A meal-delivery operator in a hilly, congested city loses too much food to late riders. It needs an electric multicopter that carries a cargo box of meals from a shop roof to a marked pad, lands by itself, leaves the box and flies home. Shop staff load it and change its batteries by hand, without tools, several times an hour, in sun and light rain. They must be able to make it electrically dead by hand, without relying on software, before they reach in.

It flies over streets, so a single failed motor must not end in free fall. The box is single-use and stays with the customer. It must stay held even when the release has no power. The depot's chargers are already bought, for 44.4 V batteries.

| Need | Target or limit |
|---|---|
| Payload | 2.5 kg |
| Room for food in the box | 240 × 200 × 180 mm |
| Hover with full payload | 20 min, at about 1.2 kW |
| Battery voltage | 44.4 V nominal |
| Take-off mass, loaded | 12 kg at most |
| Plan, propellers turning | within a 1.6 × 1.6 m pad |
| Height on the pad | 550 mm at most |
| Fall of the box at release | 60 mm at most |
| Box hold, release unpowered | three times the payload |
| Descent after loss of lift | 7 m/s at most |
| Routine touchdown | 0.5 m/s down with 0.5 m/s drift, up to 8° tail-low |
| Volume | 100 a year |
| Cost to build | about 6,000 US dollars, tooling share included |

## Design

**How many rotors fit the pad**

I aim for 7.4 kg with an empty box, so 9.9 kg loaded. With metal plates and a solid-card box I count up to 11.0 kg, so I size everything that lifts, lands or rescues for 11 kg. That is 108 N in hover.

Four large rotors would hover on less power, because a 1.6 m square takes four discs of about 0.75 m. But when one of four stops, the aircraft can't stay level. Eight rotors survive more failures and cost two more sets of motor, drive and arm. I choose six, 470 mm across. Each then carries 18 N, and 34 N at peak, so four at full thrust lift 136 N.

The front and rear motors sit 290 mm out and 463 mm fore and aft, the middle ones 460 mm out. The span is about 1,396 by 1,390 mm. Neighbouring tips clear by 23 mm, only a twentieth of the diameter. That keeps the discs large, but the thrust it costs and the gap under load are to be measured; if either disappoints, the arms must grow.

A rotor needs 0.47 N m at 3,200 rpm in hover and 0.89 N m at 4,400 rpm. The motor is rated 0.6 N m and peaks at 0.9, so the peak is fully used. Six rotors take 6 × 0.47 × 335 rad/s = 945 W at the shafts, or about 1.2 kW at 80% efficiency. Two 44.4 V, 5.5 Ah packs hold 488 Wh, and 82% of that gives 20 minutes. Hover draws 27 A, 2.5C from each pack against a 3C rating. One pack alone would be at 4.9C, which buys seconds for a rescue, not a flight home.

Slow, large propellers yaw weakly on drag alone. I roll each motor 5° about its arm so that its thrust helps: 18 N × sin 5° × 0.55 m = 0.86 N m at a corner, against 0.47 from drag, for 0.4% of the lift. The middle propellers hang below their arms, because the satellite antennas stand on top, inside the discs' radius.

**Arms and frame**

The arms are bought carbon tubes, 25 mm outside and 23 inside. Strength is easy: 34 N at 344 mm from the socket's mouth is 11.7 N m, or 27 MPa. Stiffness decides. Hover turns at 53 Hz, and I estimate the arms' bending at 60 to 71 Hz with tube of 190 GPa; ordinary tube would fall onto hover speed.

Across the frame, just behind the front arms, two rotors make 68 N × 410 mm = 27.9 N m. A single 3 mm plate, with about 38 mm of metal left beside its cable opening, would see 490 MPa, near the yield of 7075. Split into two 1.5 mm plates 30 mm apart, the same metal sees 885 N over 57 mm², 16 MPa. So the frame is a shallow box: two plates, four webs, and milled 6061 root sockets between them. Each socket clamps its tube, and an upright bolt keeps and clocks it. The gap also houses the drives and the distribution board.

**A box that must let go, and must not**

An enclosed hold needs doors and a body wider than the box. I hang the box below instead, between two skids. Its bottom is 50 mm above the ground, and that sets the legs' length. The carton is 276 × 230 × 230 mm outside. Under the latch's locating pins 208 mm of height remains.

A magnet or solenoid would need power to hold or a spring to trust. I use a servo with a 10 mm crank and two 68 mm links, which push two hooks apart under the doubled lid. The crank stops 6° past dead centre, so the hooks stay out with the servo dead. The box pulls down and the hooks slide sideways, so its weight doesn't drive the crank. A turn of 102° draws each hook in 11.7 mm and its toe clears the lid's slot by 2.3 mm. Optical switches report each hook shut and the box present.

**Coming down badly**

By calculation a lost front or middle rotor can be trimmed out, though a front one leaves almost no thrust to spare at 11 kg. Even a lost middle one asks 27 N and 0.71 N m of four motors rated 0.6, so how long they can bear it must be worked out. A lost rear one leaves the aircraft yawing, so I add a parachute. I take 10 g at opening: 11 kg × 98 m/s² / 2 = 540 N, rounded up to 550 N, on each of two bridle eyes, which are screwed to the leg brackets and not to any cover. I estimate 122 MPa in the frame's plates at that pull. The canister stands on a shelf in the nose under a snap-in hatch. I estimate that the hatch lets go at 85 N, against an ejector force of 400 N.

Each skid hangs on one leg, which saves two legs and their brackets. The price is twist. A 3 g landing on the rear feet puts 162 N on each, 210 mm behind the leg, so 34 N m goes into the bracket. It is milled from 6061 with a 2 mm web, and its lower flange thickens from 2.5 to 5 mm toward the frame.

**Hands, rain and wires**

The two packs are identical, one turned upside down, and slide in from the tail. A rib stops one that is the wrong way up. Each has a handle and a spring catch. Two knobs turn bars across both packs: pull 1.3 mm, then a quarter turn. A pack's output is dead until a short contact is grounded, and a two-pole switch at the tail breaks that line for both packs. The parachute's ejector has its own small cell, which that switch would leave live under a hand, with 400 N behind it. So a second switch beside the first, in the canister's red, cuts the ejector off, and the controller bars take-off until it is on again. Both are reached between the rear rotors, so they are for use when these stand.

Motor phases and lamp leads run inside the arms to keyed plugs, which fingers reach through windows in the upper plate. Membranes lie behind the air slots, and a gasket lies under the hatch. For landing by itself, a camera looks down ahead of the box and a rangefinder hangs on one arm.

**Making a hundred**

Few shapes repay a mould at this volume, and the cost aim settles which. There are 1,800 blades a year and 600 lamp lenses, so both are moulded. The canopy is the one large cover that I mould: I estimate 160 dollars with its tool share, against 260 sintered and painted. It therefore widens to its rim, with 1.2° of draft on the flanks, and one slide opens its nose. The battery bay, shells, caps and feet are sintered PA12, which lets clips, ducts and bosses grow in one piece without tools. Flat parts are laser-cut, and only sockets, motor mounts, brackets and hooks are milled. Motors, drives, cells, tubes, parachute and sensors are bought.

Assembly starts on the lower plate: drives, board, sockets, webs and leg brackets. The upper plate closes it, then the wired arms slide in and are bolted, clamped and plugged. Skids, latch, battery bay, covers and propellers follow. For service, with the covers or packs above it out of the way, a motor unplugs through its window, and the arm comes out after one cross bolt and two pinch screws. The middle arms' antenna leads and the front right arm's modem lead must be unplugged as well.

**Against the brief**

- Payload: lift met, with 204 N of peak thrust against 108 N.
- Food room: met, about 273 × 225 × 208 mm against 240 × 200 × 180.
- Hover: missed once the mass grows as below, and to be tested on a thrust stand. 20 minutes at 1.2 kW is calculated for 11 kg; power rises faster than mass, so 12 kg takes about 1.35 kW and leaves 18 minutes. The blades must improve or the packs grow. A cautious estimate for 11 kg is 2.0 kW and 12 minutes, which would miss and load each pack at 4.1C, above its rating. Packs alone would then need about 1.5 kg more cells, past the mass limit, so the blades would have to improve too.
- Voltage: met, 12 cells × 3.7 V = 44.4 V. The depot's chargers also need a lead that fits the pack's plug and grounds its short contact, and charging through the protection board is to be tested.
- Take-off mass: to be weighed. I estimate 11.0 kg as drawn, against my own aim of 9.9 kg. The stiffer frame, larger parachute and any larger packs must share the 1.0 kg that is left, and what I sized for 11 kg must be worked out again at the final mass.
- Plan and height: met as drawn, 1,396 × 1,390 mm and 468 mm against 1,600 × 1,600 and 550. The nose may rise by 82 mm at most for the larger parachute.
- Box fall: met, 50 mm against 60.
- Unpowered hold: designed for 75 N; the card lid is to be pull-tested.
- Descent: missed as drawn, and to be tested once the parachute has grown. The parachute is rated 6 m/s at 12 kg, which would take a drag coefficient of 2.1 from its 1.8 m canopy; 7 m/s at 11 kg takes 1.4. A plain round canopy reaches about 0.8 and falls at 9.3 m/s, so it must grow to 2.8 m, for 6.2 m/s at 12 kg. That is 2.4 times the cloth, too much for the present nose: canister, hatch and moulded cover must be redrawn, and the opening pull worked out again.
- One motor failed: to be tested, with the parachute as rescue for a rear rotor, and for a front one too once the stiffer frame and larger parachute take the mass past 11 kg. The height it needs to open is to be measured; below that, the controller must manage a landing in a spin.
- Landing by itself: to be tested.
- Touchdown: to be tested. I estimate 178 MPa in the leg bracket against a yield of 240. At 1 m/s of sink it is 214, so a harder landing calls for inspection.
- Tool-free packs: met, with two knobs, a catch and a handle; how catch and plugs wear at several changes an hour is to be tested.
- Loading the box: missed as drawn. The hooks shut only under power, so someone must hold the carton up beneath a live aircraft. A 50 mm block must hold it until staff have stepped back and switched on.
- Hand cut-off: met for the main supply and the ejector with the rotors standing; missed while they turn, since both switches are reached between the rear ones. A stiff rod must work each from behind the rear tips, where the pad leaves 102 mm. With one rod for both, a knock in flight could take the power and the parachute together.
- Sun and light rain: to be tested, with the packs' and computer's temperatures in full sun.
- Volume: the processes suit 100 a year.
- Cost: not costed; parts, labour and tooling must be priced against 6,000 dollars before release. Few moulds, flat laser-cut parts and bought tubes serve it.

One more risk stays open: I estimate a twisting mode of the whole frame near 54 Hz, at hover speed, and on the way to full thrust, at 73 Hz, the rotors pass through the arms' own modes. Blades are matched within 2 g mm, and the first aircraft needs a vibration sweep. Before that, the frame must be stiffened against twist, at some cost in mass, until that mode is clear of hover speed, loaded or empty. At 12 kg hover speed rises to 56 Hz, close under the arms' lowest mode at 60, so the sweep must cover the final mass.

Still to be drawn into the model that follows, and all holding up release:

- Two rods, one for each cut-off switch.
- Loading block and charger lead.
- Larger parachute, with the nose and cover round it.
- Stiffer frame.
- Better blades, larger packs or both.

design.py (build123d, millimetres) builds the pieces and their assembly, and ends with product, the parts list, where each made piece names the folder of its shop programs. Its other words: bodies: what moves as one, the first standing still; joins: how the copies of a body hold; joints: a tree, each at 0 in the pose drawn; after: joints that move first; holds_by: the pair that keeps a setting, or hand, or load; stops: copies that meet at the end of a range; loops: pins that close a linkage; springs: their two ends; cables: drawn only; order: each copy with the way it comes from, and how far; show: about six seconds of the product at work; comes_out: pulls right out; limbs: a latch, tab or flap that bends as part of its piece; carries: the load of its use; yearly: how many are made in a year; spec: the ratings, loads, sizes and flows of such a product; turn: leaves its place by turning; drives: what moves each axis; tools: tool points with their payload; balances: it walks, flies, swims or balances. Part 1 of 3:

FILE: design.py
"""Six-rotor delivery aircraft with two slide-in packs and a latched cargo box. x right, y forward, z up."""
import math
from collections import namedtuple
from functools import cache

from build123d import *


# ---- General. Heights of the body and of all that it carries count from the plane of the arms.
ARM_Z = 319
WALL = 1.6  # printed covers
SEAM, LEAD_IN, PRINT_PLAY, BOND_PLAY = 0.3, 0.5, 0.5, 0.2
M3_CLEAR, M3_CORE, M25_CLEAR, M25_CORE = 3.4, 2.5, 2.9, 2.05
PILOT = 2.3  # for 2.9 thread-forming screws
CLINCH_HOLE, INSERT_D, INSERT_L, STANDOFF_L = 4.2, 4, 6, 8
BOARD_T, BOARD_CORNER = 1.6, 3

# ---- Arms: y where the arm's line meets the centre line, heading, socket's place, motor's place, roll,
#      propeller above (1) or below (-1), anticlockwise (1) or clockwise (-1), angle of the first blade
Arm = namedtuple("Arm", "y heading socket motor roll above hand angle")
SWEEP, FORK, LEAN = 54.5, 56, 5  # each rotor leans so that its thrust yaws the aircraft the same way as its drag
LONG_ARM, SHORT_ARM = (54, 500), (44, 460)
ARMS = {
    "front right": Arm(FORK, SWEEP, *LONG_ARM, -LEAN, -1, -1, 92),
    "middle right": Arm(0, 0, *SHORT_ARM, -LEAN, -1, -1, 29),
    "rear right": Arm(-FORK, -SWEEP, *LONG_ARM, LEAN, 1, 1, 99),
    "rear left": Arm(-FORK, SWEEP - 180, *LONG_ARM, -LEAN, 1, -1, 99),
    "middle left": Arm(0, 180, *SHORT_ARM, LEAN, -1, 1, 23),
    "front left": Arm(FORK, 180 - SWEEP, *LONG_ARM, LEAN, -1, 1, 12),
}
TUBE_D, TUBE_WALL, TUBE_SEAT, BOND_SEAT = 25, 1, 25.1, 25.2

# ---- Root socket, along x from its inner end
FRAME_GAP = 30
SOCKET_BLOCK, SOCKET_W = 32, 38
COLLAR_D, COLLAR_END, SLEEVE_D, SOCKET_L = 32, 76, 29, 102
SOCKET_STOP, SOCKET_MOUTH = 3, 22  # shoulder for the tube, and the cable way through it
SOCKET_HOLES = [(x, y) for x in (5, 27) for y in (-15.5, 15.5)]
TAP_DEPTH, DRILL_DEPTH = 8, 10
CROSS_X, BOLT_FIT, TUBE_HOLE = 16, 3.1, 3.05  # the upright cross bolt keeps and clocks the tube
LUG_X, LUG_W, LUG_Z, LUG_BLEND = 52, 14, -26, 8.5
PINCH_X, PINCH_Z = (58, 70), -20.5
SLIT_W, SLIT_SAW, SLIT_AT = 1.2, 63, (56, -42.5)

# ---- Motor pod: z toward the propeller, origin where the motor's axis crosses the arm's
POD_D, POD_BORE, POD_Z, MOTOR_SEAT = 60, 55, -12, 3
POD_FLAT, POD_NECK, MOUNT_END, MOUNT_STOP = -28, 30, -60, -31
POD_WAY_D, POD_WAY_Z = 10, -5.5
PIN_X, PIN_D, PIN_L = -40, 3, 28  # the dowel through sleeve and tube sets the lean and backs the bond
POD_VENT_R, POD_VENT = 18, (16, 8)
CAP_T, CAP_SCREW_R, CAP_THREAD, CAP_TONGUE = 2, 26, (6, 8), 20
LENS_W, LENS_H = 20, 7
LAMP_X, LAMP_BOARD, LAMP_PADS = 22, (20, 9), (0, 1.5)
ANTENNA_X, ANTENNA_Z, ANTENNA_D, ANTENNA_H, ANTENNA_BRIM, ANTENNA_SCREWS = -47, 26, 37, 31, 45, 19.3
GROMMET_HOLE = 6

# ---- Outrunner, z from its base
MOTOR_D, MOTOR_H, MOTOR_BASE, MOTOR_PCD, PROP_PCD = 54, 26, 5.5, 25, 15
STATOR_D, STACK, STACK_Z, SLOTS, POLES, AIR_GAP, YOKE_BORE = 48, 10, 9, 24, 28, 0.3, 51.6
SHAFT_D, BEARING_D, BEARING_W, BEARING_Z, BEARING_TUBE = 5, 13, 4, (2, 15.5), 18  # 695ZZ

# ---- Propeller: 18 N at 3200 rpm in hover, 34 N and 0.89 N m at 4400 rpm. Blades are sorted into sets of three within 2 g mm.
#      Each swings into line on a steel bush, through which its screw is tightened metal to metal.
#      Blade rows: radius, leading edge, trailing edge, pitch angle, thickness, camber, edge land
HUB_T, ROOT_T, HUB_PLATE_T, PIVOT_R, LOBE_R, HUB_WAIST = 6, 4, 2, 19, 8, 12
BLADE_HEEL, BLADE_FOLD = PIVOT_R - LOBE_R + 0.5, 106
BUSH_D, BUSH_L, ROOT_EYE, SHIM_D, SHIM_T = 7, 5, 7.2, 15, 0.4
HUB_TOP = MOTOR_SEAT + MOTOR_H + HUB_T
BLADE_Z = HUB_TOP + BUSH_L / 2
BLADE = [
    (28, LOBE_R, -LOBE_R, 0, ROOT_T, 0, ROOT_T),
    (37, 8, -8.5, 9, 4.2, 0.2, 2.8),
    (52, 12, -17, 23, 4.1, 1, 1.2),
    (70, 15, -25, 23, 3.8, 1.6, 0.8),
    (100, 14, -23, 19.5, 3.2, 1.5, 0.8),
    (150, 11, -17, 14, 2.4, 1.1, 0.8),
    (200, 7, -12, 11, 1.7, 0.7, 0.8),
    (225, 4, -10, 10, 1.3, 0.4, 0.8),
    (235, 0, -9, 9.5, 1.1, 0.2, 0.8),
]

# ---- Centre frame
PLATE_T = 1.5
DECK = FRAME_GAP / 2 + PLATE_T  # outer faces of the two plates
WAIST_X, WAIST_END = 68, -28
PLATE_SIDE = [(34, -137), (WAIST_X, -113), (WAIST_X, WAIST_END), (75, -21), (75, 50), (64, 116), (34, 137)]
TONGUE_SIDE = [(18, 137), (14, 160)]  # carries the landing camera far enough ahead of the box to look 17 degrees aft
# Four webs close the plates to a box. Right side: x, y, heading, pitch of the screws, windows
Web = namedtuple("Web", "x y heading pitch windows")
SIDE_WEB, FRONT_WEB, WEB_T, WEB_RIM = Web(63.5, -64, 90, 76, 3), Web(67, 72, 99.5, 38, 1), 6, 4
SPINE_SCREWS, POST_SPACERS, NOSE_SPACER = [(0, -128), (0, -84)], [(58, 80), (-58, 80)], (0, 126)
DRIVE, DRIVE_PITCH, DRIVE_PADS = (40, 20, 8), 24, 15.5
ARM_PLUG, SHROUD_H, PLUG_IN = (8, 18, 4), 4, 5
DRIVE_AT = {"front": (39.5, 68.5, -90), "middle": (49, -60, -90), "rear": (27, -60, -90)}  # x, y, way of the motor end
POWER_Y, POWER_BOARD, POWER_HOLES, POWER_SPACER = 44, (58, 104), (49, 80), 10
# Windows: x, y, width, length, corner radius
BOARD_WINDOW = (0, 60.5, 62, 80, 6)  # over the board's plugs; unscrewed from below, the board tilts out here
PLUG_WINDOWS = [(0, 62, 104, 30, 6), (38, -75.5, 42, 26, 12), (-38, -75.5, 42, 26, 12)]  # fingers reach the arms' plugs
SERVO_WINDOW, LATCH_WINDOW = (0, -41, 22, 64, 3), (0, 24.5, 40, 25, 6)  # the latch is plugged in from below
CAMERA_Y, CAMERA_PITCH = 152, 18

# ---- Landing gear
LEG_X, LEG_Y, LEG_D, LEG_SEAT, LEG_TOP = 176, 36, 20, 20.1, -22
BRACKET_W, BRACKET_IN, BRACKET_STEP, BRACKET_TOP, BRACKET_KNEE, BRACKET_FOOT = 24, 46, 75, 6, 20, -58
BRACKET_WEB, BRACKET_FLANGE, BRACKET_EYE, GUSSET_X = 2, 2.5, 13, 138
FLANGE_ROOT = 5  # the lower flange thickens toward the frame, against the twist of a landing on the rear feet
BRACKET_HOLES = [(x, y) for x in (51, 70) for y in (-7, 7)]
LEG_BOLT_Z, SPOT_FACE, LEG_SLIT, KNEE_BORE = -48, (8, 0.5), (8, -38), (16, 12)  # one bolt pinches and keeps the leg
SKID_Z, SKID_D, FOOT_PITCH = 46, 18, 420  # heights of skids and feet count from the floor
TEE_L, TEE_H, TEE_D, TEE_STEM, TEE_SCREW, TEE_LUG = 110, 45, 22, 24, (16.5, 15), 7
FOOT_D, FOOT_TOP, FOOT_SPIGOT, RUBBER_D, RUBBER_H, RUBBER_SOLE = 23, 62, 16, 25, 22, 6

# ---- Battery bay and packs
BODY_X, BAY_Y, ROOF, TAIL_Y = 78, (-136, 19), 93, -139.5
PACK_X, PACK_Z, PACK_W, PACK_H, PACK_FACE, PACK_L, PACK_PLAY = 45, 55, 61, 72, -140, 156.5, 0.5
BAY_FLOOR = PACK_Z - PACK_H / 2 - PACK_PLAY
BULKHEAD, PACK_CAP = 2, 2
HANDLE = (52, 22, 6)
CATCH_ROOT, CATCH_BARB, CATCH_W, CATCH_T, CATCH_TAB, TAB_W, CATCH_BEND = 80, 31, 24, 2.9, 18, 8, 4  # from the pack's face; 2 N on the tab free it
BARB_H, CATCH_POCKET, LINER = 1.8, 8, 1.2
KEY_Z, KEY_W, KEY_H = 22, 3, 3  # a rib stops a pack that is upside down at the bay's mouth
CELLS, CELL, CELL_X, PACK_END = 12, (49.5, 142, 5.2), -3.9, 2.5
PAD_T = (PACK_H - 2 * WALL - CELLS * CELL[2]) / 2  # foam over and under the stack leaves it a tenth to swell
PROTECTION_W, PROTECTION_Z, PLUG, PLUG_EARS = 18, -24, (24, 10, 10), 12
PLUG_BLADES = {"plus": (-8, 7), "wake": (-2.5, 3.5), "data": (2.5, 3.5), "minus": (8, 7)}  # x, length: the short ones meet last
LOCK_Z, LOCK_SEAT, KNOB_D, KNOB_H, LOCK_BAR = (76, 30), PACK_FACE - 0.2, 18, 9, (40, 10, 2)
LOCK_GROOVE, LOCK_LIFT, LOCK_STOP, LOCK_SHOULDER, SPRING_SEAT = 1, 1.3, 12, 6, 3.2  # shut or open the bar lies in a groove: pull, then turn

# ---- Skin of canopy and front shell. Rows: y, crown, shoulder x, shoulder z, shoulder blend, cheek x, foot x
HULL = [
    (-131, 121, 36, 119.5, 8, 45, 44),
    (-128, 127, 42, 122.5, 9, 51, 50),
    (-118, 130, 45, 124, 10, 57, 56),
    (-60, 142, 50, 129, 13, 75, 74),
    (0, 152, 55, 134, 16, 80, 78),
    (50, 155, 58, 138, 18, 81, 78),
    (115, 154, 60, 140, 18, 78, 67),
    (140, 153, 59, 140, 18, 69, 50),
    (155, 151, 51, 140, 18, 56, 36),
    (164, 143, 36, 134, 16, 41, 24),
]
CHEEK_Z, TEMPLE_Z, HULL_FOOT, HULL_WALL = 17, 88, -20, 2
SIDE_DRAFT, END_TAPER = 1.2, 0.0002  # the canopy is widest at its rim
DECK_TOP = 117
RIM_RIB, RIB_END, LIP_H = 7, 134, 9
CANOPY_SEAM = [(-150, DECK_TOP + SEAM), (6, DECK_TOP + SEAM), (52, 67), (55, 23), (100, 19), (115, 19), (190, 23)]
NOSE_SEAM = [(190, 120), (151, 118), (133, 104), (147, 58), (190, 56)]
GILL_X, GILL_Y, GILL_Z, GILL = 70.5, 112, 66, (24, 1.6)  # air slots that look forward
HATCH_Y, HATCH_D = 94, 104
HATCH_WAY, HATCH_FLANGE, LEDGE_Z, THROAT_Z, GASKET_T, TETHER_Z = 98, 114, 135, 128, 1.2, 144
FINGERS, FINGER_W, FINGER_T, FINGER_END, FINGER_BARB, BARB_BACK = 4, 30, 1.8, 1.2, 0.7, 55  # the hatch's ramped catches let go at about 85 N
MEMBRANE, GILL_PATCH, SLOT_LAND = (42, 18, 0.3), ((116, 138), (49, 83)), (54.5, -8)  # a membrane lies behind each air slot
TAIL_SCREWS, TAIL_BOSS, TAIL_SEAT = [(33, -118), (-33, -118)], 10, 2.5
SIDE_SCREWS, SIDE_SEAT = [(29, 80), (29, 53)], (71.5, 74.5)
NOSE_W, NOSE_BACK = 94, 148
NOSE_SIDE = [(NOSE_BACK, 116), (206, 108), (206, 85), (164, 59), (NOSE_BACK, 59)]
NOSE_SCREWS, STEREO_Z, STEREO_BASE, RADAR_Y, RADAR_Z = [(35, 81), (-35, 81)], 97, 70, 154, 66

# ---- Sensor deck: its right side at the roof and at the top
DECK_FOOT_SIDE = [(76, -137), (76, -56), (59, -30), (61, 19)]
DECK_TOP_SIDE = [(76, -137), (76, -83), (56, -53), (59, 19)]
DECK_CORNER, EYE_Z, REAR_EYE_X, SIDE_EYE_Y, EYE, EYE_CORNER, SIDE_EYE_D = 16, 105, 50, -95, (16, 13), 2.5, 14
SWITCH_X, EJECTOR_X, SWITCH, LIGHT_X, LIGHT = 7.5, 22.5, (10, 12), -15, (26, 4)
DECK_OPENING, COAMING = [(38, -108), (52, 13)], (1.2, 2.5)
DECK_SCREWS, ROOF_BOSS = [(x, y) for x in (-48, 48) for y in (-44, 8)], 7
FLIGHT_Y, FLIGHT_BOARD, FLIGHT_HOLES, DAMPER_H = -26, (62, 52), (54, 44), 8
RECEIVER_Y, RECEIVER, RECEIVER_EARS = -86, (50, 36, 10), 58

# ---- Nose bay
POST_L, SHELF_T, SHELF_R, SHELF_TOP, SHELF_EYE = 45, 2, 2, 88, 62
SHELF_Z, SHELF_FRONT = DECK + POST_L, NOSE_BACK
SHELF_SIDE = [(30, 44), (64, 72), (64, 88), (46, 122)]
CHUTE_D, CHUTE_H, CHUTE_HOLES, MONITOR = 92, 74, (54, 54), (26, 11, 50)
STRAP, STRAP_R = (7, 1.5), 4  # the bridle is tied to an eye strap on each leg bracket: 550 N each at 10 g
COMPUTER_Y, COMPUTER, COMPUTER_HOLES, SINK_Z, FAN_PITCH = 101, (94, 42), (86, 32), (7, 19), 32

# ---- Radio on the front right arm, in that arm's frame
RADIO_X, RADIO_Y, RADIO_Z, RADIO_SCREWS = (122, 212), (-31, -16), (-13, 7), (138, 188)
RANGE_X, RANGE_D, RANGE_Z, MODEM_X = 146, 28, -42, 168

BOX_W, BOX_L, BOX_H, BOX_Y, BOX_TOP, CARD = 276, 230, 230, -33, -39, 1.5
FOLD, PLY, FLAP_RELIEF, OUTER_FLAP = 2 * CARD, CARD + 0.1, 2, BOX_W / 2 - 0.5
LID_FLAP, FLOOR_FLAP, BOX_LAP = BOX_L / 2 - 0.5, 70, 30  # the lid's inner flaps meet, and close its windows from beneath
BOX_SLOT, SLOT_W, STRIP, STRIP_Y, FLOOR_TAPE = (76, 96.5), 28, (260, 12), 103.5, (48, 220)
GUIDE_AT, GUIDE_D, GUIDE_L, GUIDE_TIP, GUIDE_HOLE = [(22, 60), (-22, -60)], 14, 10, 3, 15  # two pins find the lid from 6 mm off and keep it from riding with a hook
BOX_WINDOW, BOX_WINDOWS = (38, 27), [(x, y) for x in (-99, 99) for y in (-22, 60)]
LATCH_W, LATCH_L, LATCH_Z, LATCH_FLOOR = 68, 238, -37.5, -35
LATCH_SCREWS = [(s * x, y) for s in (1, -1) for x, y in ((21, -130), (28, -19), (21, 76))]
CRANK_R, LINK_L, LINK_T, LINK_EYE, OVER_CENTRE, CRANK_TURN = 10, 68, 2, 4.1, 6, 102
HOOK_Y = CRANK_R * math.cos(math.radians(OVER_CENTRE)) + math.sqrt(LINK_L**2 - (CRANK_R * math.sin(math.radians(OVER_CENTRE))) ** 2)
HOOK_W, HOOK_T, HOOK_SPAN, HOOK_LEG, HOOK_TOE, HOOK_TRAVEL = 24, 5.5, (-8, 32), (14, 18), 28, 12
HOOK_GRIP, HOOK_FIN, TOE_T = BOX_TOP - 2 * CARD - 0.1 - LATCH_FLOOR, -DECK - 0.5 - LATCH_FLOOR, 3
FIN_AT, STOP_D, HORN_W, RAMP_H, RAMP_ANGLE = (6, 10), 7, 9, 2, 30
SERVO_Z, HORN_TOP, SERVO_EARS, SHOULDER = -10.5, 16.5, [(x, y) for x in (-34.85, 14.65) for y in (-5, 5)], 2.5  # standard servo
SERVO_BACK = 16  # low profile, so the upper plate stays whole
OPTO, HOOK_SENSOR, BOX_SENSOR = (10, 6), (HOOK_W / 2 + 2, HOOK_Y + sum(FIN_AT) / 2, -24), (24, 44)  # each hook's switch sees the end of its fin only when shut

# ---- Where the leads meet the boards
POWER_PADS = {"rear": (25, -9), "middle": (25, 10), "front": (25, 29)}  # XT30, right side; plus and minus lie either side
POWER_PITCH, CAN_STEP = 5, -9.5
PACK_PADS = {"plus": (5, 23.5), "minus": (12.2, 23.5), "data": (12, 14)}  # XT60
POWER_PLUGS = {"flight": (2, 5), "computer": (-12, 5), "switch": (0, 14), "servo": (-8, -19.5), "sensors": (8, -19.5)}  # the last two on the underside
FLIGHT_PLUGS = {"power": (0, 21), "computer": (-15, 21), "parachute": (15, 21), "receiver": (0, -21), "light": (-14, -21)}
COMPUTER_PORTS = {"power": (34, 8), "flight": (-34, 8), "modem": (34, 0), "landing": (-34, 0), "fan": (34, -8), "stereo": (43, -8), "radar": (-43, -8),
                  "eye 1": (43, 8), "eye 2": (-43, 8), "eye 3": (43, 0), "eye 4": (-43, 0)}

CUT = Mode.SUBTRACT
X, Y, Z = Vector(1, 0, 0), Vector(0, 1, 0), Vector(0, 0, 1)


# ================================================================ features that recur
def block(xs, ys, zs, mode=Mode.ADD):
    """A box between two values on each axis; a single number is a width about zero."""
    spans = [sorted(s) if isinstance(s, tuple) else (-s / 2, s / 2) for s in (xs, ys, zs)]
    with Locations(tuple((a + b) / 2 for a, b in spans)):
        Box(*(b - a for a, b in spans), mode=mode)


def peg(at, way, d, length, mode=Mode.ADD):
    """A round boss or hole that starts at a point."""
    with Locations(Plane(at, z_dir=way)):
        Cylinder(d / 2, length, align=(Align.CENTER, Align.CENTER, Align.MIN), mode=mode)


def tapped(at, way, d=3, core=M3_CORE, depth=TAP_DEPTH, drilled=DRILL_DEPTH):
    peg(at, way, d, depth, CUT)
    peg(at, way, core, drilled, CUT)


def both_sides(side):
    """A whole outline from its right side, given from tail to nose."""
    return [*side, *[(-x, y) for x, y in reversed(side)]]


def corners(pitch, y=0):
    return [(i * pitch[0] / 2, y + j * pitch[1] / 2) for i in (-1, 1) for j in (-1, 1)]


def eased(rows, count, measured):
    """Rows at even steps, on curves that pass through the given ones and never overshoot them."""
    steps = [math.hypot(b[0] - a[0], max(abs(b[i] - a[i]) for i in measured)) for a, b in zip(rows, rows[1:])]
    rates = [[(v - u) / h for u, v in zip(a, b)] for a, b, h in zip(rows, rows[1:], steps)]
    slopes = [rates[0], *([2 * p * q / (p + q) if p * q > 0 else 0 for p, q in zip(a, b)] for a, b in zip(rates, rates[1:])), rates[-1]]
    out = []
    for i in range(count):
        s, k = i * sum(steps) / (count - 1), 0
        while k < len(steps) - 1 and s > steps[k]:
            s, k = s - steps[k], k + 1
        t, h = s / steps[k], steps[k]
        out.append([(1 + 2 * t) * (1 - t) ** 2 * a + t * (1 - t) ** 2 * h * p + t * t * (3 - 2 * t) * b + t * t * (t - 1) * h * q
                    for a, b, p, q in zip(rows[k], rows[k + 1], slopes[k], slopes[k + 1])])
    return out


# ================================================================ frames, all within the body's
def arm_line(arm):
    return Pos(0, ARMS[arm].y) * Rot(0, 0, ARMS[arm].heading)


def root(arm):
    return arm_line(arm) * Pos(ARMS[arm].socket, 0)


def tip(arm):
    """At the motor, leaning with it, z upward."""
    return arm_line(arm) * Pos(ARMS[arm].motor, 0) * Rot(ARMS[arm].roll, 0, 0)


def pod(arm):
    """At the motor, z toward the propeller."""
    return tip(arm) * Rot(0 if ARMS[arm].above > 0 else 180, 0, 0)


def rotor(arm):
    return pod(arm) * Rot(0, 0, ARMS[arm].above * ARMS[arm].angle)


def blade_places(arm):
    return [tip(arm) * Pos(0, 0, ARMS[arm].above * BLADE_Z) * Rot(0, 0, ARMS[arm].angle + 120 * k) for k in range(3)]


def side_of(arm):
    return 1 if arm.endswith("right") else -1


def drive_place(arm):
    x, y, way = DRIVE_AT[arm.split()[0]]
    return Pos(side_of(arm) * x, y, -FRAME_GAP / 2) * Rot(0, 0, way if side_of(arm) > 0 else 180 - way)


def web_places(web, face=-WEB_T / 2):
    return [Pos(s * web.x, web.y) * Rot(0, 0, s * web.heading) * Rot(90, 0, 0) * Pos(0, 0, face) for s in (1, -1)]


def spot(frame, *xyz):
    return (frame * Pos(*xyz)).position


def plan(frame, x, y):
    return tuple(spot(frame, x, y))[:2]


SOCKET_SCREWS = [plan(root(a), *h) for a in ARMS for h in SOCKET_HOLES]
CROSS_BOLTS = [plan(root(a), CROSS_X, 0) for a in ARMS]
WEB_SCREWS = [plan(place, s * web.pitch / 2, 0) for web in (SIDE_WEB, FRONT_WEB) for place in web_places(web, 0) for s in (1, -1)]
BRACKET_SCREWS = [(s * x, LEG_Y + y) for s in (1, -1) for x, y in BRACKET_HOLES]
SPACERS = [*SPINE_SCREWS, *POST_SPACERS, NOSE_SPACER]
BAY_TABS = [BRACKET_SCREWS[0], BRACKET_SCREWS[4]]
STRAP_SCREWS = [(x, y) for x, y in BRACKET_SCREWS if y > LEG_Y]
POSTS = [*POST_SPACERS, *sorted(SOCKET_SCREWS, key=lambda p: -p[1])[:2]]
DRIVE_SCREWS = [plan(drive_place(a), s * DRIVE_PITCH / 2, 0) for a in ARMS for s in (1, -1)]
DRIVE_SOCKET = Pos(DRIVE_PADS, 0, DRIVE[2] + SHROUD_H)
MOTOR_SCREWS = [plan(Rot(0, 0, 45 + 90 * k), MOTOR_PCD / 2, 0) for k in range(4)]
HUB_SCREWS = [plan(Rot(0, 0, 60 + 120 * k), PROP_PCD / 2, 0) for k in range(3)]
RECEIVER_SCREWS = [(s * RECEIVER_EARS / 2, RECEIVER_Y) for s in (1, -1)]
CAMERA_SCREWS = [(s * CAMERA_PITCH / 2, CAMERA_Y) for s in (1, -1)]
PACKS = [Pos(PACK_X, PACK_FACE, PACK_Z), Pos(-PACK_X, PACK_FACE, PACK_Z) * Rot(0, 180, 0)]
LOCKS = [Pos(0, LOCK_SEAT, z) * Rot(90, 0, 0) for z in LOCK_Z]


# ================================================================ arms
def collar_outline():
    """The socket seen along the arm: the collar with the lug that hangs from it."""
    with BuildSketch() as outline:
        Circle(COLLAR_D / 2)
        Rectangle(LUG_W, -LUG_Z, align=(Align.CENTER, Align.MAX))
        fillet(outline.vertices().filter_by(lambda v: LUG_Z + 1 < v.Y < -1), LUG_BLEND)
    return outline.sketch


def make_root_socket():
    half = FRAME_GAP / 2
    with BuildPart() as socket:
        extrude(Plane.YZ * collar_outline(), COLLAR_END)
        block((0, COLLAR_END), SOCKET_W, FRAME_GAP, Mode.INTERSECT)
        block((0, SOCKET_BLOCK), SOCKET_W, FRAME_GAP)
        block((LUG_X, COLLAR_END), LUG_W, (LUG_Z, -half))
        peg((COLLAR_END, 0, 0), X, SLEEVE_D, SOCKET_L - COLLAR_END)
        peg((SOCKET_STOP, 0, 0), X, TUBE_SEAT, SOCKET_L, CUT)
        peg((0, 0, 0), X, SOCKET_MOUTH, SOCKET_STOP, CUT)
        chamfer(socket.edges().group_by(Axis.X)[-1].sort_by(SortBy.RADIUS)[0], LEAD_IN)
        for x, y in SOCKET_HOLES:
            tapped((x, y, half), -Z)
            tapped((x, y, -half), Z)
        for x in PINCH_X:
            peg((x, 0, PINCH_Z), Y, M3_CLEAR, LUG_W / 2, CUT)
            peg((x, 0, PINCH_Z), -Y, 3, LUG_W / 2, CUT)
        peg((CROSS_X, 0, -half), Z, BOLT_FIT, FRAME_GAP, CUT)
        with BuildSketch(Plane.XZ):
            with Locations((SLIT_AT[0] + SOCKET_L / 2, SLIT_AT[1])):
                SlotCenterToCenter(SOCKET_L, SLIT_SAW)
        extrude(amount=SLIT_W / 2, both=True, mode=CUT)
    return socket.part


def arm_tube(places, roll, antenna=False):
    """Drilled in one jig: the cross bolt's hole upright, the dowel's turned by the rotor's lean."""
    motor = places[1] - places[0] - SOCKET_STOP
    with BuildPart() as tube:
        peg((0, 0, 0), X, TUBE_D, motor + MOUNT_STOP)
        peg((0, 0, 0), X, TUBE_D - 2 * TUBE_WALL, motor, CUT)
        peg((CROSS_X - SOCKET_STOP, 0, -TUBE_D), Z, TUBE_HOLE, 2 * TUBE_D, CUT)
        with Locations(Pos(motor, 0) * Rot(roll, 0, 0)):
            peg((PIN_X, -TUBE_D, 0), Y, TUBE_HOLE, 2 * TUBE_D, CUT)
            if antenna:
                peg((ANTENNA_X, 0, 0), Z, GROMMET_HOLE + 1, TUBE_D, CUT)
    return tube.part


def make_long_arm_tube_ccw():
    return arm_tube(LONG_ARM, LEAN)


def make_long_arm_tube_cw():
    return arm_tube(LONG_ARM, -LEAN)


def make_short_arm_tube_ccw():
    return arm_tube(SHORT_ARM, LEAN, antenna=True)


def make_short_arm_tube_cw():
    return arm_tube(SHORT_ARM, -LEAN, antenna=True)


def pod_outline(end=POD_FLAT):
    """A disc that blends into the neck which carries the sleeve."""
    with BuildSketch() as outline:
        Circle(POD_D / 2)
        Rectangle(-MOUNT_END, POD_NECK, align=(Align.MAX, Align.CENTER))
        fillet(outline.vertices().filter_by(lambda v: POD_FLAT < v.X < 0), 8)
        with Locations((end, 0)):
            Rectangle(POD_D, POD_D, align=(Align.MAX, Align.CENTER), mode=CUT)
    return outline.sketch


def pod_room():
    with BuildSketch() as room:
        Circle(POD_BORE / 2 - 1)
        with Locations((0, CAP_SCREW_R), (0, -CAP_SCREW_R)):
            Circle(3.5, mode=CUT)
        fillet(room.vertices().filter_by(lambda v: abs(v.Y) > 20), 4.5)
    return room.sketch


def pod_vents():
    with BuildSketch() as vents:
        with PolarLocations(POD_VENT_R, 4):
            SlotOverall(*POD_VENT, rotation=90)
        Circle(6)
    return vents.sketch


def make_motor_mount():
    with BuildPart() as mount:
        extrude(Plane.XY.offset(POD_Z) * pod_outline(), MOTOR_SEAT - POD_Z, dir=Z)
        peg((POD_FLAT, 0, 0), -X, SLEEVE_D, POD_FLAT - MOUNT_END)
        peg((MOUNT_STOP, 0, 0), -X, BOND_SEAT, POD_D, CUT)
        chamfer(mount.edges().group_by(Axis.X)[0].sort_by(SortBy.RADIUS)[0], LEAD_IN)
        extrude(pod_room(), -POD_Z, dir=-Z, mode=CUT)
        extrude(pod_vents(), MOTOR_SEAT, dir=Z, mode=CUT)
        with PolarLocations(MOTOR_PCD / 2, 4, 45):
            Hole(M3_CLEAR / 2)
        block((LAMP_X, POD_D), LENS_W, (POD_Z, POD_Z + LENS_H), CUT)
        peg((MOUNT_STOP, 0, POD_WAY_Z), X, POD_WAY_D, 7, CUT)
        peg((PIN_X, -SLEEVE_D, 0), Y, PIN_D, 2 * SLEEVE_D, CUT)
        peg((ANTENNA_X, 0, 0), -Z, GROMMET_HOLE, SLEEVE_D, CUT)  # glue port, and the way of the antenna's lead
        for s in (1, -1):
            tapped((0, s * CAP_SCREW_R, POD_Z), Z, 2.5, M25_CORE, *CAP_THREAD)
    return mount.part


def make_short_pod_cap():
    """For the pods beside an antenna post. z = 0 is the face that lies on the mount."""
    with BuildPart() as cap:
        extrude(pod_outline(), CAP_T, dir=-Z)
        chamfer(cap.edges().group_by(Axis.Z)[0], 0.6)
        with BuildSketch():
            for inner, outer in ((6, 12.5), (14.5, 22)):
                with BuildSketch(mode=Mode.PRIVATE) as ring:
                    Circle(outer)
                    Circle(inner, mode=CUT)
                add(ring.sketch)
            with PolarLocations(14, 10):
                Rectangle(22, 2, mode=CUT)
        extrude(amount=-CAP_T, mode=CUT)
        block((LAMP_X - 2, LAMP_X + BOARD_T), LAMP_BOARD[0] - 2, (-CAP_T, 0))
        for s in (1, -1):  # two posts carry the lamp board
            block((LAMP_X - 2, LAMP_X), (s * 6, s * 9), (0, LAMP_BOARD[1]))
            peg((0, s * CAP_SCREW_R, 0), -Z, M25_CLEAR, CAP_T, CUT)
    return cap.part


def make_pod_cap():
    """Its tongue runs along the mount's sleeve and covers the glue port."""
    with BuildPart() as cap:
        block((MOUNT_END, POD_FLAT + 2 * CAP_T), CAP_TONGUE, (-POD_Z - SLEEVE_D / 2 - WALL, 0))
        fillet(cap.edges().filter_by(Axis.Z).group_by(Axis.X)[0], 3)
        chamfer(cap.edges().group_by(Axis.Z)[0], 0.6)
        peg((POD_FLAT + SEAM, 0, -POD_Z), -X, SLEEVE_D + PRINT_PLAY, POD_D, CUT)
        add(make_short_pod_cap())
    return cap.part


def make_lamp_lens():
    with BuildPart() as lens:
        with BuildSketch():
            Circle(POD_D / 2)
            Circle(POD_BORE / 2, mode=CUT)
        extrude(amount=LENS_H - 0.1)
        block((0, POD_D), LENS_W - 1, (0, LENS_H), Mode.INTERSECT)  # the gaps take sealant and the gate's stub
    return lens.part


def make_lamp_board():
    with BuildPart() as board:
        block(*LAMP_BOARD, (0, BOARD_T))
    return board.part


def make_antenna_post():
    with BuildPart() as post:
        peg((-13, 0, 0), X, SLEEVE_D + BOND_PLAY + 2 * WALL, 26)
        peg((0, 0, 0), Z, 22, ANTENNA_Z)
        peg((0, 0, ANTENNA_Z), -Z, ANTENNA_BRIM, 2)
        peg((-13, 0, 0), X, SLEEVE_D + BOND_PLAY, 26, CUT)
        block(26, SLIT_W, (-SLEEVE_D, 0), CUT)  # slit, so that a tight print still goes on
        peg((0, 0, 0), Z, 16, ANTENNA_Z, CUT)  # room for the MMCX plug
        for s in (1, -1):
            peg((0, s * ANTENNA_SCREWS, ANTENNA_Z), -Z, M25_CLEAR, 2, CUT)
    return post.part


def make_antenna():
    r, brim = ANTENNA_D / 2, ANTENNA_BRIM / 2
    with BuildPart() as antenna:
        with BuildSketch(Plane.XZ):
            Polygon((0, -3), (1.75, -3), (1.75, 0), (brim, 0), (brim - 1, 4), (r + 0.5, 6), (r - 0.5, ANTENNA_H), (0, ANTENNA_H), align=None)
        revolve()
        fillet(antenna.edges().group_by(Axis.Z)[-1], 2)
        for s in (1, -1):
            peg((0, s * ANTENNA_SCREWS, 0), Z, 2.5, 4.5, CUT)
    return antenna.part


def make_radio_housing():
    y = sum(RADIO_Y) / 2
    with BuildPart() as housing:
        block(RADIO_X, RADIO_Y, RADIO_Z)
        fillet(housing.edges().filter_by(Axis.Z), 2)
        with Locations((RANGE_X, y, RANGE_Z)):
            Cone(RANGE_D / 2 - 3, RANGE_D / 2, 14, align=(Align.CENTER, Align.CENTER, Align.MIN))
        peg((RANGE_X, y, RANGE_Z + 14), Z, RANGE_D, RADIO_Z[0] - RANGE_Z - 14)
        for x, d in zip(RADIO_SCREWS, (SLEEVE_D, TUBE_D)):  # rings round the sleeve and the tube
            peg((x - 4, 0, 0), X, d + BOND_PLAY + 2 * WALL, 8)
            block((x - 4, x + 4), (RADIO_Y[1], 0), (-8, RADIO_Z[1]))
            peg((x - 4, 0, 0), X, d + BOND_PLAY, 8, CUT)
            block((x - 4, x + 4), (0, d), SLIT_W, CUT)
        block((RADIO_X[0] + WALL, RADIO_X[1] - WALL), (RADIO_Y[0] + WALL, RADIO_Y[1] - WALL), (RADIO_Z[0] + WALL, RADIO_Z[1]), CUT)
        for x in RADIO_SCREWS:  # bridges for the lid's screws; the leads pass beneath
            block((x - 3.5, x + 3.5), RADIO_Y, (RADIO_Z[1] - 9, RADIO_Z[1]))
            peg((x, y, RADIO_Z[1]), -Z, PILOT, 9, CUT)
        peg((RANGE_X, y, RANGE_Z), Z, 18 + PRINT_PLAY, 20, CUT)
        peg((RANGE_X, y, RANGE_Z), Z, 9, RADIO_Z[0] + WALL - RANGE_Z, CUT)
        peg((RADIO_X[0], y, -6), X, 7, WALL, CUT)
    return housing.part


def make_radio_lid():
    with BuildPart() as lid:
        block((RADIO_X[0] - 1, RADIO_X[1] + 1), (RADIO_Y[0] - 1, RADIO_Y[1]), (0, WALL))
        fillet(lid.edges().filter_by(Axis.Z), 2)
        with Locations(*[(x, sum(RADIO_Y) / 2) for x in RADIO_SCREWS]):
            Hole(M3_CLEAR / 2)
    return lid.part


# ================================================================ propellers
def hub_outline():
    with BuildSketch() as outline:
        with PolarLocations(PIVOT_R / 2, 3):
            SlotCenterToCenter(PIVOT_R, 2 * LOBE_R)
        fillet(outline.vertices().filter_by(lambda v: math.hypot(v.X, v.Y) < HUB_WAIST), 2 * HUB_WAIST)
    return outline.sketch


def make_propeller_hub():
    with BuildPart() as hub:
        extrude(hub_outline(), HUB_T, dir=Z)
        Hole(SHAFT_D / 2)
        with PolarLocations(PROP_PCD / 2, 3, 60):
            Hole(M3_CLEAR / 2)
        with PolarLocations(PIVOT_R, 3):
            Hole(2)
    return hub.part


def make_hub_plate():
    with BuildPart() as plate:
        extrude(hub_outline(), HUB_PLATE_T, dir=Z)
        with PolarLocations(PROP_PCD / 2, 3, 60):  # the key reaches the hub's screws through these
            Hole(2.25)
        with PolarLocations(PIVOT_R, 3):
            Hole(2.15)
    return plate.part


def blade_point(row, hand, u, rise=0.0):
    """The point u of the way from the leading to the trailing edge, rise above the chord."""
    r, lead, trail, pitch = row[:4]
    y = lead + u * (trail - lead)
    return Vector(r, hand * y, (y - (lead + trail) / 4) * math.tan(math.radians(pitch)) + rise)


def blade_curve(row, hand, side):
    """The poles of the upper face (side 1), the camber line (0) or the lower face (-1)."""
    thick, camber, land = row[4:]
    belly = (camber + side * (thick - land) / 2) * 4 / 3
    return [blade_point(row, hand, u, side * land / 2 + h) for u, h in ((0, 0), (0.1, belly), (0.5, belly), (1, 0))]


def blade_face(row, hand, side):
    """A face as two tangent curves: half of the round nose, and the run to the trailing edge."""
    corner, *poles = blade_curve(row, hand, side)
    blend = corner + (poles[0] - corner) / 2
    return [Edge.make_bezier(blade_point(row, hand, 0), corner, blend), Edge.make_bezier(blend, *poles)]


def blade_section(row, hand):
    back, face = blade_face(row, hand, 1), blade_face(row, hand, -1)
    return Wire([*back, Edge.make_line(back[-1] @ 1, face[-1] @ 1), *face[::-1]])


def blade_rows():
    return eased(BLADE, 80, (1, 2))


def blade_root():
    with BuildPart() as lug:
        peg((PIVOT_R, 0, -ROOT_T / 2), Z, 2 * LOBE_R, ROOT_T)
        block((PIVOT_R, BLADE[0][0]), 2 * LOBE_R, ROOT_T)
        block((0, BLADE_HEEL), 2 * LOBE_R, ROOT_T, CUT)  # flat for the gate
        with Locations((PIVOT_R, 0)):
            Hole(ROOT_EYE / 2)
    return lug.part


def propeller_blade(hand):
    with BuildPart() as blade:
        add(blade_root())
        add(Solid.make_loft([blade_section(row, hand) for row in blade_rows()]))
    return blade.part


def make_propeller_blade_ccw():
    return propeller_blade(1)


def make_propeller_blade_cw():
    return propeller_blade(-1)


# ================================================================ landing gear
def bracket_outline():
    half, out, inner = FRAME_GAP / 2, LEG_X + BRACKET_W / 2, LEG_X - BRACKET_W / 2
    with BuildSketch() as outline:
        Polygon((BRACKET_IN, -half), (GUSSET_X, -half), (inner, BRACKET_FOOT), (out, BRACKET_FOOT), (out, BRACKET_TOP - 4),
                (BRACKET_STEP + 14, BRACKET_TOP), (BRACKET_STEP, half), (BRACKET_IN, half), align=None)
        fillet(outline.vertices().filter_by(lambda v: v.X > BRACKET_STEP + 1 and v.Y > BRACKET_FOOT + 1), BRACKET_KNEE)
    return outline.sketch


def bracket_pockets():
    low, inner = BRACKET_FLANGE - FRAME_GAP / 2, LEG_X - BRACKET_W / 2 - 1
    with BuildSketch() as pockets:
        Polygon((BRACKET_STEP + 3, FLANGE_ROOT - FRAME_GAP / 2), (GUSSET_X + 1.5, low), (inner, BRACKET_FOOT + 6), (inner, BRACKET_TOP - 3 - BRACKET_FLANGE),
                (BRACKET_STEP + 3, BRACKET_TOP - BRACKET_FLANGE), align=None)
        fillet(pockets.vertices(), 4.5)
    return pockets.sketch


def make_leg_bracket():
    with BuildPart() as bracket:
        extrude(Plane.XZ * bracket_outline(), BRACKET_W / 2, both=True)
        with BuildSketch():  # the outer end is round about the leg
            with Locations((LEG_X, 0)):
                Rectangle(BRACKET_W, 2 * BRACKET_W, align=(Align.MIN, Align.CENTER))
                Circle(BRACKET_W / 2, mode=CUT)
        extrude(amount=-BRACKET_FOOT, both=True, mode=CUT)
        for s in (1, -1):
            extrude(Plane.XZ.offset(s * BRACKET_WEB / 2) * bracket_pockets(), BRACKET_W, dir=-s * Y, mode=CUT)
            for x, y in BRACKET_HOLES:
                tapped((x, y, s * FRAME_GAP / 2), -s * Z)
        peg(((BRACKET_IN + BRACKET_STEP) / 2, -BRACKET_W, 0), Y, BRACKET_EYE, 2 * BRACKET_W, CUT)  # lightening
        with Locations(Plane((LEG_X, 0, BRACKET_FOOT), z_dir=-Z)):
            CounterSinkHole(LEG_SEAT / 2, LEG_SEAT / 2 + LEAD_IN, LEG_TOP - BRACKET_FOOT, 90)
        peg((LEG_X, 0, LEG_TOP), Z, *KNEE_BORE, CUT)
        for s in (1, -1):
            peg((LEG_X, 0, LEG_BOLT_Z), s * Y, BOLT_FIT, BRACKET_W, CUT)
            peg((LEG_X, s * BRACKET_W / 2, LEG_BOLT_Z), -s * Y, *SPOT_FACE, CUT)
        with BuildSketch(Plane.XZ):
            with Locations((LEG_X + LEG_SLIT[0] + SLIT_SAW / 2, LEG_SLIT[1] - SLIT_SAW / 2)):
                SlotCenterToCenter(SLIT_SAW, SLIT_SAW, rotation=90)
        extrude(amount=SLIT_W / 2, both=True, mode=CUT)
    return bracket.part


def plain_tube(d, length):
    with BuildPart() as tube:
        peg((0, 0, 0), Z, d, length)
        Hole(d / 2 - TUBE_WALL)
    return tube.part


def make_leg_tube():
    length = ARM_Z + LEG_TOP - SKID_Z - TEE_D / 2
    with BuildPart() as tube:
        add(plain_tube(LEG_D, length))
        peg((0, -LEG_D, length + LEG_BOLT_Z - LEG_TOP), Y, M3_CLEAR, 2 * LEG_D, CUT)  # with play, so that a landing bears on the tube's end
    return tube.part


def make_skid_tube():
    return plain_tube(SKID_D, FOOT_PITCH)


def make_skid_tee():
    with BuildPart() as tee:
        peg((0, -TEE_L / 2, 0), Y, TEE_D, TEE_L)
        chamfer(tee.edges().filter_by(GeomType.CIRCLE), 0.8)
        with Locations((0, 0, TEE_H / 2)):
            Cone(TEE_D / 2 - 0.5, TEE_STEM / 2, TEE_H)
        peg((0, 0, 5), Z, TEE_STEM, TEE_H - 5)
        with BuildSketch(Plane.YZ):  # webs that blend the stem into the sleeve, and carry the pinch screws
            Rectangle(72, 35, align=(Align.CENTER, Align.MIN))
            with Locations((40, 39), (-40, 39)):
                Circle(29, mode=CUT)
        extrude(amount=TEE_LUG / 2, both=True)
        peg((0, -TEE_L / 2, 0), Y, SKID_D + BOND_PLAY, TEE_L, CUT)
        peg((0, 0, TEE_D / 2), Z, LEG_D + BOND_PLAY, TEE_H, CUT)
        block(4 * BOND_PLAY, TEE_L, (0, TEE_H), CUT)  # the slit shuts just after the tubes are gripped
        for s in (1, -1):
            peg((-TEE_LUG / 2, s * TEE_SCREW[0], TEE_SCREW[1]), X, M3_CLEAR, TEE_LUG, CUT)
    return tee.part


def make_foot():
    with BuildPart() as foot:
        peg((0, 0, RUBBER_H), Z, FOOT_D, FOOT_TOP - RUBBER_H)
        fillet(foot.edges().group_by(Axis.Z)[-1], 2)
        peg((0, 0, SKID_Z), Y, TEE_D, 24)
        peg((0, 0, RUBBER_SOLE), Z, FOOT_SPIGOT, RUBBER_H - RUBBER_SOLE)
        chamfer(foot.edges().group_by(Axis.Z)[0], 0.8)
        peg((0, 0, SKID_Z), Y, SKID_D + PRINT_PLAY, 24, CUT)
        peg((0, 0, 0), Z, FOOT_SPIGOT - 6, SKID_Z - 12, CUT)
    return foot.part


def make_foot_rubber():
    with BuildPart() as rubber:
        peg((0, 0, 0), Z, RUBBER_D, RUBBER_H)
        fillet(rubber.edges().group_by(Axis.Z)[0], 3)
        peg((0, 0, RUBBER_SOLE), Z, FOOT_SPIGOT, RUBBER_H, CUT)
    return rubber.part


# ================================================================ body
def hull_section(row, inset):
    """Jaw, flank, shoulder and crown, each tangent to the next."""
    y, crown, sx, sz, blend, cheek, foot = row
    flank = [(cheek - inset - (z - CHEEK_Z) * math.tan(math.radians(SIDE_DRAFT)), z) for z in (0, CHEEK_Z, TEMPLE_Z)]
    low, jaw, wide, temple, corner, top = (Vector(x, y * (1 - END_TAPER * (z - DECK_TOP)), z)
                                           for x, z in [(foot - inset, HULL_FOOT + inset / 4), *flank, (sx - inset, sz - inset), (0, crown - inset)])
    up, down = (corner + (p - corner).normalized() * (blend - inset / 2) for p in (top, temple))
    right = [(low, jaw, wide), (wide, temple, down), (down, corner, up)]
    left = [[Vector(-p.X, p.Y, p.Z) for p in arc[::-1]] for arc in right[::-1]]
    return Wire([*(Edge.make_bezier(*arc) for arc in [*right, (up, top, left[0][0]), *left]), Edge.make_line(left[-1][-1], low)])


@cache
def hull(wall=0.0):
    """The skin that canopy and front shell are cut from, or the room a wall's thickness inside it."""
    rows = [list(r) for r in HULL]
    rows[0][0] += wall
    rows[1][0] += wall / 2
    rows[-1][0] -= wall
    rows = eased(rows, 40, (1, 2, 5))
    slopes = [(b[5] - a[5]) / (b[0] - a[0]) for a, b in zip([rows[0], *rows], [*rows[1:], rows[-1]])]
    return Solid.make_loft([hull_section(row, wall * min(math.hypot(1, slope), 1.4)) for row, slope in zip(rows, slopes)])


def canopy_region():
    """Seen from the side: all that lies above the canopy's rim."""
    with BuildSketch() as region:
        Polygon(*CANOPY_SEAM, (CANOPY_SEAM[-1][0], 180), (CANOPY_SEAM[0][0], 180), align=None)
        fillet(region.vertices().filter_by(lambda v: 0 < v.X < 60 and v.Y > 30), 20)
    return region.sketch


def nose_region():
    with BuildSketch() as region:
        Polygon(*NOSE_SEAM, align=None)
        fillet(region.vertices().filter_by(lambda v: v.X < HULL[-1][0]), 6)
    return region.sketch


def canopy_openings():
    """The nose's opening and the two gills, which all draw forward."""
    with BuildPart() as openings:
        extrude(Plane.YZ * nose_region(), BODY_X, both=True)
        with BuildSketch(Plane.XZ.offset(-GILL_Y)):
            with Locations(*both_sides([(GILL_X, GILL_Z)])):
                SlotOverall(*GILL, rotation=90)
        extrude(amount=GILL_Y - NOSE_SEAM[0][0], taper=-0.8)
    return openings.part


def tail_wells():
    """The sunk holes of the canopy's two screws."""
    with BuildPart() as wells:
        for x, y in TAIL_SCREWS:
            peg((x, y, DECK_TOP), Z, 3.8, TAIL_SEAT)
            with Locations((x, y, DECK_TOP + TAIL_SEAT + 10)):
                Cone(3.3, 3.7, 20)
    return wells.part


def canopy_room():
    """The inside of the canopy"""
    with BuildPart() as room:
        add(hull(HULL_WALL))
        with Locations(*[(x, y, DECK_TOP + 10) for x, y in TAIL_SCREWS]):
            Cone(TAIL_BOSS / 2, TAIL_BOSS / 2 + 0.4, 20, mode=CUT)
    return room.part


def gill_membrane(s):
    """As it lies on the inside of the cheek"""
    with BuildPart() as membrane:
        block((0, s * BODY_X), *GILL_PATCH)
        add(hull(HULL_WALL + BOND_PLAY / 2), mode=Mode.INTERSECT)
        add(hull(HULL_WALL + 2 * SEAM), mode=CUT)
    return membrane.part


def make_right_gill_membrane():
    return gill_membrane(1)


def make_left_gill_membrane():
    return gill_membrane(-1)


def hatch_opening():
    with BuildPart() as opening:
        peg((0, HATCH_Y, LEDGE_Z), Z, HATCH_D, 30)
    return opening.part


def make_hatch_collar():
    """Its flange is bonded under the crown. The gasket lies on its ledge, and the hatch's barbs catch under its throat"""
    with BuildPart() as collar:
        peg((0, HATCH_Y, THROAT_Z), Z, HATCH_FLANGE, 30)
        add(hull(HULL_WALL + WALL), mode=CUT)
        peg((0, HATCH_Y, LEDGE_Z - WALL), Z, HATCH_D + 2 * WALL, 30)
        peg((0, HATCH_Y, THROAT_Z), Z, HATCH_WAY + 2 * WALL, 30)
        add(hatch_opening(), mode=CUT)
        peg((0, HATCH_Y, THROAT_Z), Z, HATCH_WAY, 30, CUT)
        add(hull(HULL_WALL + BOND_PLAY / 2), mode=Mode.INTERSECT)
    return collar.part


def hatch_fingers():
    """Each barb has a steep back that bears on the throat's lower edge, and a longer lead-in. The fingers taper to bend clear of the canister"""
    way, slope = HATCH_WAY / 2, math.tan(math.radians(BARB_BACK))
    out, tip, low = way - BOND_PLAY, way + FINGER_BARB, THROAT_Z - FINGER_BARB / slope
    with BuildPart() as fingers:
        with BuildSketch(Plane.XZ):
            Polygon((out - FINGER_END, low - 3), (out - 0.4, low - 3), (tip, low - 0.4), (tip, low), (out, THROAT_Z + BOND_PLAY / slope), (out, LEDGE_Z + 20),
                    (out - FINGER_T, LEDGE_Z + 20), (out - FINGER_T, LEDGE_Z), align=None)
        revolve()
        with BuildSketch():
            with PolarLocations(way, FINGERS, 45):
                Rectangle(10, FINGER_W)
        extrude(amount=LEDGE_Z + 20, mode=Mode.INTERSECT)
    return fingers.part


def make_parachute_hatch():
    d, seat = HATCH_D - 3 * SEAM, (0, HATCH_Y, LEDGE_Z + GASKET_T)
    with BuildPart() as hollow:
        peg(seat, Z, d - 2 * WALL, 30)
        add(hull(WALL), mode=Mode.INTERSECT)
    with BuildPart() as hatch:
        peg(seat, Z, d, 30)
        add(hollow.part, mode=CUT)
        with Locations((0, HATCH_Y)):
            add(hatch_fingers())
            block(3, 8, (TETHER_Z - 3, TETHER_Z + 10))  # eye for the tether
            peg((-2, 0, TETHER_Z), X, 2.5, 4, CUT)
        add(hull(), mode=Mode.INTERSECT)
    return hatch.part


def make_canopy():
    with BuildPart() as canopy:
        add(hull())
        extrude(Plane.YZ * canopy_region(), 100, both=True, mode=Mode.INTERSECT)
        add(canopy_room(), mode=CUT)
        for x, y in TAIL_SCREWS:
            peg((x, y, DECK_TOP), Z, TAIL_BOSS, SEAM)
        add(tail_wells(), mode=CUT)
        add(hatch_opening(), mode=CUT)
        add(canopy_openings(), mode=CUT)
    return canopy.part


def socket_notch(arm):
    """Room for a root socket in a skirt that is lowered over it."""
    with Locations(root(arm)):
        block((-1, SOCKET_BLOCK + 0.6), SOCKET_W + 1.2, (-30, FRAME_GAP / 2 + 0.5), CUT)
        block((0, SOCKET_L), COLLAR_D + 1.2, (-30, 0), CUT)
        peg((0, 0, 0), X, COLLAR_D + 1.2, SOCKET_L, CUT)

def make_front_shell():
    back, arms = BAY_Y[1] + SEAM, (root("front right"), root("front left"))
    with BuildSketch() as region:
        Polygon((back, -DECK), (180, -DECK), (180, DECK_TOP), (-8, DECK_TOP), (back, ROOF + SEAM), align=None)
        add(offset(canopy_region(), SEAM, mode=Mode.PRIVATE), mode=CUT)
    with BuildPart() as rib:  # runs along the rim, over the notches of leg and arm
        with BuildSketch(Plane.YZ):
            Polygon((LEG_Y, DECK), (RIB_END, DECK), (RIB_END, DECK + LIP_H), (LEG_Y + 26, DECK + LIP_H), (LEG_Y, 56), align=None)
        extrude(amount=100, both=True)
        with BuildSketch():
            Polygon(*both_sides([(row[5] - RIM_RIB, row[0]) for row in HULL if row[0] >= 0]), align=None)
        extrude(amount=ROOF, mode=CUT)
    with BuildPart() as inside:  # the rib's root, pads for the side screws, and the tab on the frame
        add(rib.part)
        with BuildSketch(Plane.XZ):  # the ears are filled out to the sensor deck
            Polygon((SIDE_SEAT[0], ROOF - 13), (BODY_X, ROOF - 13), (BODY_X, DECK_TOP), (SIDE_SEAT[0] - 10, DECK_TOP), (SIDE_SEAT[0], ROOF - 6), align=None)
            mirror(about=Plane.YZ)
        extrude(amount=LEG_Y + 12, both=True)
        extrude(Plane.YZ * region.sketch, 100, both=True, mode=Mode.INTERSECT)
        for s in (1, -1):
            for y, z in SIDE_SCREWS:
                peg((s * SIDE_SEAT[0], y, z), s * X, 11, 15)
        block(14, (NOSE_SPACER[1] - 6, 180), (DECK, BAY_FLOOR))
        with Locations(*arms):
            block((SOCKET_BLOCK + 15, SOCKET_L), 46, (8, BAY_FLOOR))
        add(hull(HULL_WALL / 2), mode=Mode.INTERSECT)
    with BuildPart() as lips:  # they bridge the arms' notches and locate the canopy
        add(rib.part)
        with Locations(*arms):
            block((SOCKET_BLOCK + 15, SOCKET_L), 46, (DECK, DECK + LIP_H))
        add(hull(HULL_WALL + 2 * SEAM), mode=Mode.INTERSECT)
    with BuildPart() as shell:
        add(hull())
        extrude(Plane.YZ * region.sketch, 100, both=True, mode=Mode.INTERSECT)
        add(hull(HULL_WALL), mode=CUT)
        add(inside.part)
        add(lips.part)
        block(200, (0, LEG_Y + BRACKET_W / 2 + 0.6), (-30, FRAME_GAP / 2 + 0.5), CUT)
        socket_notch("front right")
        socket_notch("front left")
        with Locations(arm_line("front right")):
            block((60, RADIO_X[0]), (-28, 0), (-30, -1), CUT)  # the radio's leads
        peg((*NOSE_SPACER, DECK), Z, 4, 5, CUT)
        for s in (1, -1):
            for y, z in SIDE_SCREWS:
                peg((s * SIDE_SEAT[0], y, z), s * X, M3_CLEAR, 15, CUT)
                peg((s * SIDE_SEAT[1], y, z), s * X, 7, 15, CUT)
    return shell.part


def make_nose_housing():
    front = NOSE_SIDE[1][0]
    with BuildSketch(Plane.YZ) as side:
        Polygon(*NOSE_SIDE[::-1], align=None)
    with BuildSketch(Plane.YZ) as opening:
        add(nose_region())
        offset(amount=-SEAM)
    with BuildPart() as mask:  # fills the canopy's opening
        add(hull())
        extrude(opening.sketch, 100, both=True, mode=Mode.INTERSECT)
        add(hull(HULL_WALL), mode=CUT)
    with BuildPart() as nose:
        extrude(side.sketch, NOSE_W / 2, both=True)
        fillet(nose.edges().filter_by(lambda e: e.center().Y > NOSE_BACK + 1), 3)
        add(mask.part)
        with BuildSketch(Plane.YZ):
            Polygon(*NOSE_SIDE[::-1], align=None)
            offset(amount=-2)
            with Locations((NOSE_BACK, (NOSE_SIDE[0][1] + NOSE_SIDE[-1][1]) / 2)):
                Rectangle(6, NOSE_SIDE[0][1] - NOSE_SIDE[-1][1] - 5)
        extrude(amount=NOSE_W / 2 - 2, both=True, mode=CUT)
        for x, z in NOSE_SCREWS:
            block((x - math.copysign(5, x), math.copysign(NOSE_W / 2 - 1, x)), (NOSE_BACK, NOSE_BACK + 4), (z - 5, z + 5))
            peg((x, NOSE_BACK, z), Y, M3_CLEAR, 4, CUT)
            peg((x, NOSE_BACK + 4, z), Y, 7, 60, CUT)
        block(44, (NOSE_BACK, RADAR_Y + 5), (NOSE_SIDE[-1][1] + 1, RADAR_Z))  # seat of the radar
        for s in (1, -1):
            peg((s * STEREO_BASE / 2, front, STEREO_Z), -Y, 12.4, 3, CUT)
            peg((s * STEREO_BASE / 4, front, STEREO_Z), -Y, M3_CLEAR, 3, CUT)
            peg((s * CAMERA_PITCH / 2, RADAR_Y, RADAR_Z), -Z, M3_CLEAR, 10, CUT)
            peg((s * CAMERA_PITCH / 2, RADAR_Y, RADAR_Z - 5.5), -Z, 6.4, 10, CUT)
    return nose.part
